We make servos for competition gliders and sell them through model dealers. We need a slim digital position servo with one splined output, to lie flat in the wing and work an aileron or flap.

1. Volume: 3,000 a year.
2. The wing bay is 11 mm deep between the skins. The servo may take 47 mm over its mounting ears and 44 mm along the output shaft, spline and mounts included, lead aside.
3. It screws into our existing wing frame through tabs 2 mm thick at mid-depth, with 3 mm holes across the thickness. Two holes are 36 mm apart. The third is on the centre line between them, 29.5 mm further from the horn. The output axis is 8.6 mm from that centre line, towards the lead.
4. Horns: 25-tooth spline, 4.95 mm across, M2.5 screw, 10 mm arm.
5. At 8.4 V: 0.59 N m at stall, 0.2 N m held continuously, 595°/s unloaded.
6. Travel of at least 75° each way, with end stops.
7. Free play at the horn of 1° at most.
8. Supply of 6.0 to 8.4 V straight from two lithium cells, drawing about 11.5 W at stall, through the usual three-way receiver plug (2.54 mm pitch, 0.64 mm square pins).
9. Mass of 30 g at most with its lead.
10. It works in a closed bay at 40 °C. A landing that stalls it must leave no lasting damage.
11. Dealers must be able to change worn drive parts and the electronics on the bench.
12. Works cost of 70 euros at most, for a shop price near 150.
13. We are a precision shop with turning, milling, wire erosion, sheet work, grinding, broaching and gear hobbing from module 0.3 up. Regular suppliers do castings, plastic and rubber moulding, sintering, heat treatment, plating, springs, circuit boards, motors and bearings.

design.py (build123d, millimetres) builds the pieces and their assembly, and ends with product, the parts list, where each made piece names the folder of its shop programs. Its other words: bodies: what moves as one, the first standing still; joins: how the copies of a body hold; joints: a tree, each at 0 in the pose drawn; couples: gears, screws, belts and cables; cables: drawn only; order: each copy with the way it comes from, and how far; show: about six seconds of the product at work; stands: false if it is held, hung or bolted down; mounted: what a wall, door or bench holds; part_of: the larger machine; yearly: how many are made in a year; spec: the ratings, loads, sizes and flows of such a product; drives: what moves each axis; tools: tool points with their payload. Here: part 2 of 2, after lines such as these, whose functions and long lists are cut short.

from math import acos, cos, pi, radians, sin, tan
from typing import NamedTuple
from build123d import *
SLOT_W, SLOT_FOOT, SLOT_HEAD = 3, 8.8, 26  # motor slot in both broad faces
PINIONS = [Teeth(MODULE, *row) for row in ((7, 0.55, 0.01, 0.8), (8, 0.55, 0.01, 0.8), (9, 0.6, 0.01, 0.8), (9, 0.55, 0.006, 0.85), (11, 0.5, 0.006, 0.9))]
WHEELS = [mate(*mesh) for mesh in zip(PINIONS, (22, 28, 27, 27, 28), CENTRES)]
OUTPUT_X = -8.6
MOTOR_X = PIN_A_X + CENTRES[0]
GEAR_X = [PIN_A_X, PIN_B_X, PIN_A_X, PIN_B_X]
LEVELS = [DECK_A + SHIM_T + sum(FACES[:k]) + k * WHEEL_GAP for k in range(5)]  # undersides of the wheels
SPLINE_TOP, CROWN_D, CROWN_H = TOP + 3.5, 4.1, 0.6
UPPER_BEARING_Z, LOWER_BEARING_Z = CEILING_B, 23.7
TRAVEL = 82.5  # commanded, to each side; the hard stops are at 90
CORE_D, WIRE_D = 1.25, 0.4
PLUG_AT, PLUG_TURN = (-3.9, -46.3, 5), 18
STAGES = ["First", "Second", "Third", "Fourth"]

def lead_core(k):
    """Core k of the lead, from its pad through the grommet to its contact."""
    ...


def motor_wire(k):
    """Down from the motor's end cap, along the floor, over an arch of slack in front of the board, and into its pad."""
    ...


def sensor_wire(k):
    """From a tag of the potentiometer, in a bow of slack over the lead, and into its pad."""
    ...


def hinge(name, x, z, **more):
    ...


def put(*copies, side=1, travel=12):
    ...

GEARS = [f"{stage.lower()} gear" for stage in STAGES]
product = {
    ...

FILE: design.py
    "joints": [
        hinge("output", OUTPUT_X, UPPER_BEARING_Z, range=[-TRAVEL, TRAVEL]),  # the controller's range; the stop pin meets the middle case 7.5 degrees further on
        *[hinge(gear, x, z) for gear, x, z in zip(GEARS, GEAR_X, LEVELS)],
        hinge("rotor", MOTOR_X, SLOT_HEAD),
    ],
    "couples": [
        {"follows": fast, "drive": slow, "ratio": -w.count / p.count, "between": [f"{small} pinion-1", large]}
        for fast, slow, p, w, small, large in zip(["rotor", *GEARS], [*GEARS, "output"], PINIONS, WHEELS, ["Motor", *STAGES], [*(f"{s} wheel-1" for s in STAGES), "Output gear-1"])
    ][::-1],
    # 3.6 mNm x 252 x 0.65 = 0.59 N m at stall, a third of it for good; 25000 rpm / 252 = 595 deg/s
    "drives": [{"joint": "output", "by": ["Motor stator-1", "Motor rotor-1"], "rated": 0.2, "peak": 0.59, "speed": 595, "brake": False}],
    # The rated load is a push of 20 N on a 10 mm horn; no horn is fitted, so it stands at the end of the spline
    "tools": [{"on": "Output gear-1", "at": [OUTPUT_X, 0, SPLINE_TOP], "payload_kg": 2}],
    # Supply rails
    #   VBAT  6.0 to 8.4 V, 1.4 A at stall, from the receiver: plug, red and brown cores (26 AWG, 3 A contacts), J1; feeds the bridge and regulator U2
    #   3.3 V, 20 mA, from regulator U2 (0.1 W lost): feeds controller U1, the Hall sensors and the potentiometer, never the windings
    # Motor phases U, V, W: three half bridges Q1 to Q6 (12 A), with level shifters Q7 to Q9, three wires to J2
    # Motor current: shunt R9 under the three half bridges, read through R10 by an analogue input of U1. After 2 s above 0.5 A, U1 holds it to 0.47 A, the rated 1.3 W; with U1's own sensor over 85 C, to 0.235 A
    # Hall sensors: three inputs of U1, five wires to J2
    # Potentiometer: analogue input of U1, three wires to J3
    # Command pulse: orange core, J1, input of U1. Neutral and both ends are calibrated over this core on the closed servo, and kept in U1's EEPROM
    # There is no brake, fan, fuse or stop line; commutation, position loop, stall cut-back and signal loss are left to U1's firmware
    # The cores are crimped in the contacts and all wires are soldered in the board's holes; their bare ends aren't drawn
    "cables": [
        *[{"d": CORE_D, "finish": f"{colour} plastic", "through": lead_core(k)} for k, colour in enumerate(("#6b4a3c", "#e0261c", "#f9a03c"))],
        *[{"d": WIRE_D, "finish": f"{colour} plastic", "through": motor_wire(k)} for k, colour in enumerate(("yellow", "green", "blue", "orange", "grey", "red", "brown", "black"))],
        *[{"d": WIRE_D, "finish": f"{colour} plastic", "through": sensor_wire(k)} for k, colour in enumerate(("black", "white", "red"))],
    ],
    "order": [
        {"put": ["Middle case-1"]},
        put("Small gear pin-1", "Large gear pin-1"),  # pressed over an anvil in the motor's bore
        put("Lower bush-1"),  # then reamed
        {"group": "motor", "steps": [{"put": ["Motor stator-1", "Motor rotor-1"]}, put("Motor pinion-1", travel=4)]},
        # motor, potentiometer and lead are soldered to the board on the bench, where it is programmed and tried; they then go in together
        {"group": "electrics", "steps": [{"put": ["Board-1"]}, put("Grommet-1"), put("@motor", "Potentiometer body-1", "Potentiometer rotor-1")]},
        put("@electrics", side=-1),
        {"group": "base", "steps": [{"put": ["Bottom case-1"]}, put("Liner-1", travel=15)]},
        put("@base", side=-1, travel=15),
        put("Shim-1", "Shim-2"),
        *[step for gear, stage in zip(GEARS, STAGES) for step in (
            {"group": gear, "steps": [{"put": [f"{stage} pinion-1"]}, put(f"{stage} wheel-1", side=-1, travel=3)]}, put(f"@{gear}"))],
        put("Shim-3", "Shim-4"),  # teeth, pins and bush are greased
        {"group": "output shaft", "steps": [{"put": ["Output gear-1"]}, {"put": ["Stop pin-1"], "from": [-1, 0, 0], "travel": 6}]},
        put("@output shaft", travel=16),  # at mid-travel, where its flats pass the wheels and enter the centred potentiometer
        {"group": "cover", "steps": [{"put": ["Top case-1"]}, put("Upper outer ring-2", "Upper inner ring-2", side=-1, travel=11), put("Upper outer ring-1", "Upper inner ring-1", side=-1, travel=9)]},
        put("@cover", travel=16),
        put(*[f"Case screw-{k}" for k in (1, 2, 3, 4)], travel=22),  # the gears are then run in, and the servo is calibrated
        {"put": ["Seal label-1"], "from": [1, 0, 0], "travel": 8},
        {"group": "plug", "steps": [{"put": ["Plug housing-1"]}, {"put": [f"Plug contact-{k}" for k in (1, 2, 3)], "from": [cos(radians(PLUG_TURN)), sin(radians(PLUG_TURN)), 0], "travel": 15}]},
        put("@plug"),
    ],
    "show": [{"move": {"output": angle}, "seconds": seconds} for angle, seconds in ((50, 0.8), (-50, 1.2), (TRAVEL, 1.4), (-TRAVEL, 1.6), (0, 1))],
    "stands": False,
    "mounted": ["Top case-1", "Bottom case-1"],
    "part_of": "model glider wing",
    "spec": {"grams": 29.1, "volts": 8.4, "watts": 11.5, "loads": [{"joint": "output", "newton_metres": 0.59}]},
}
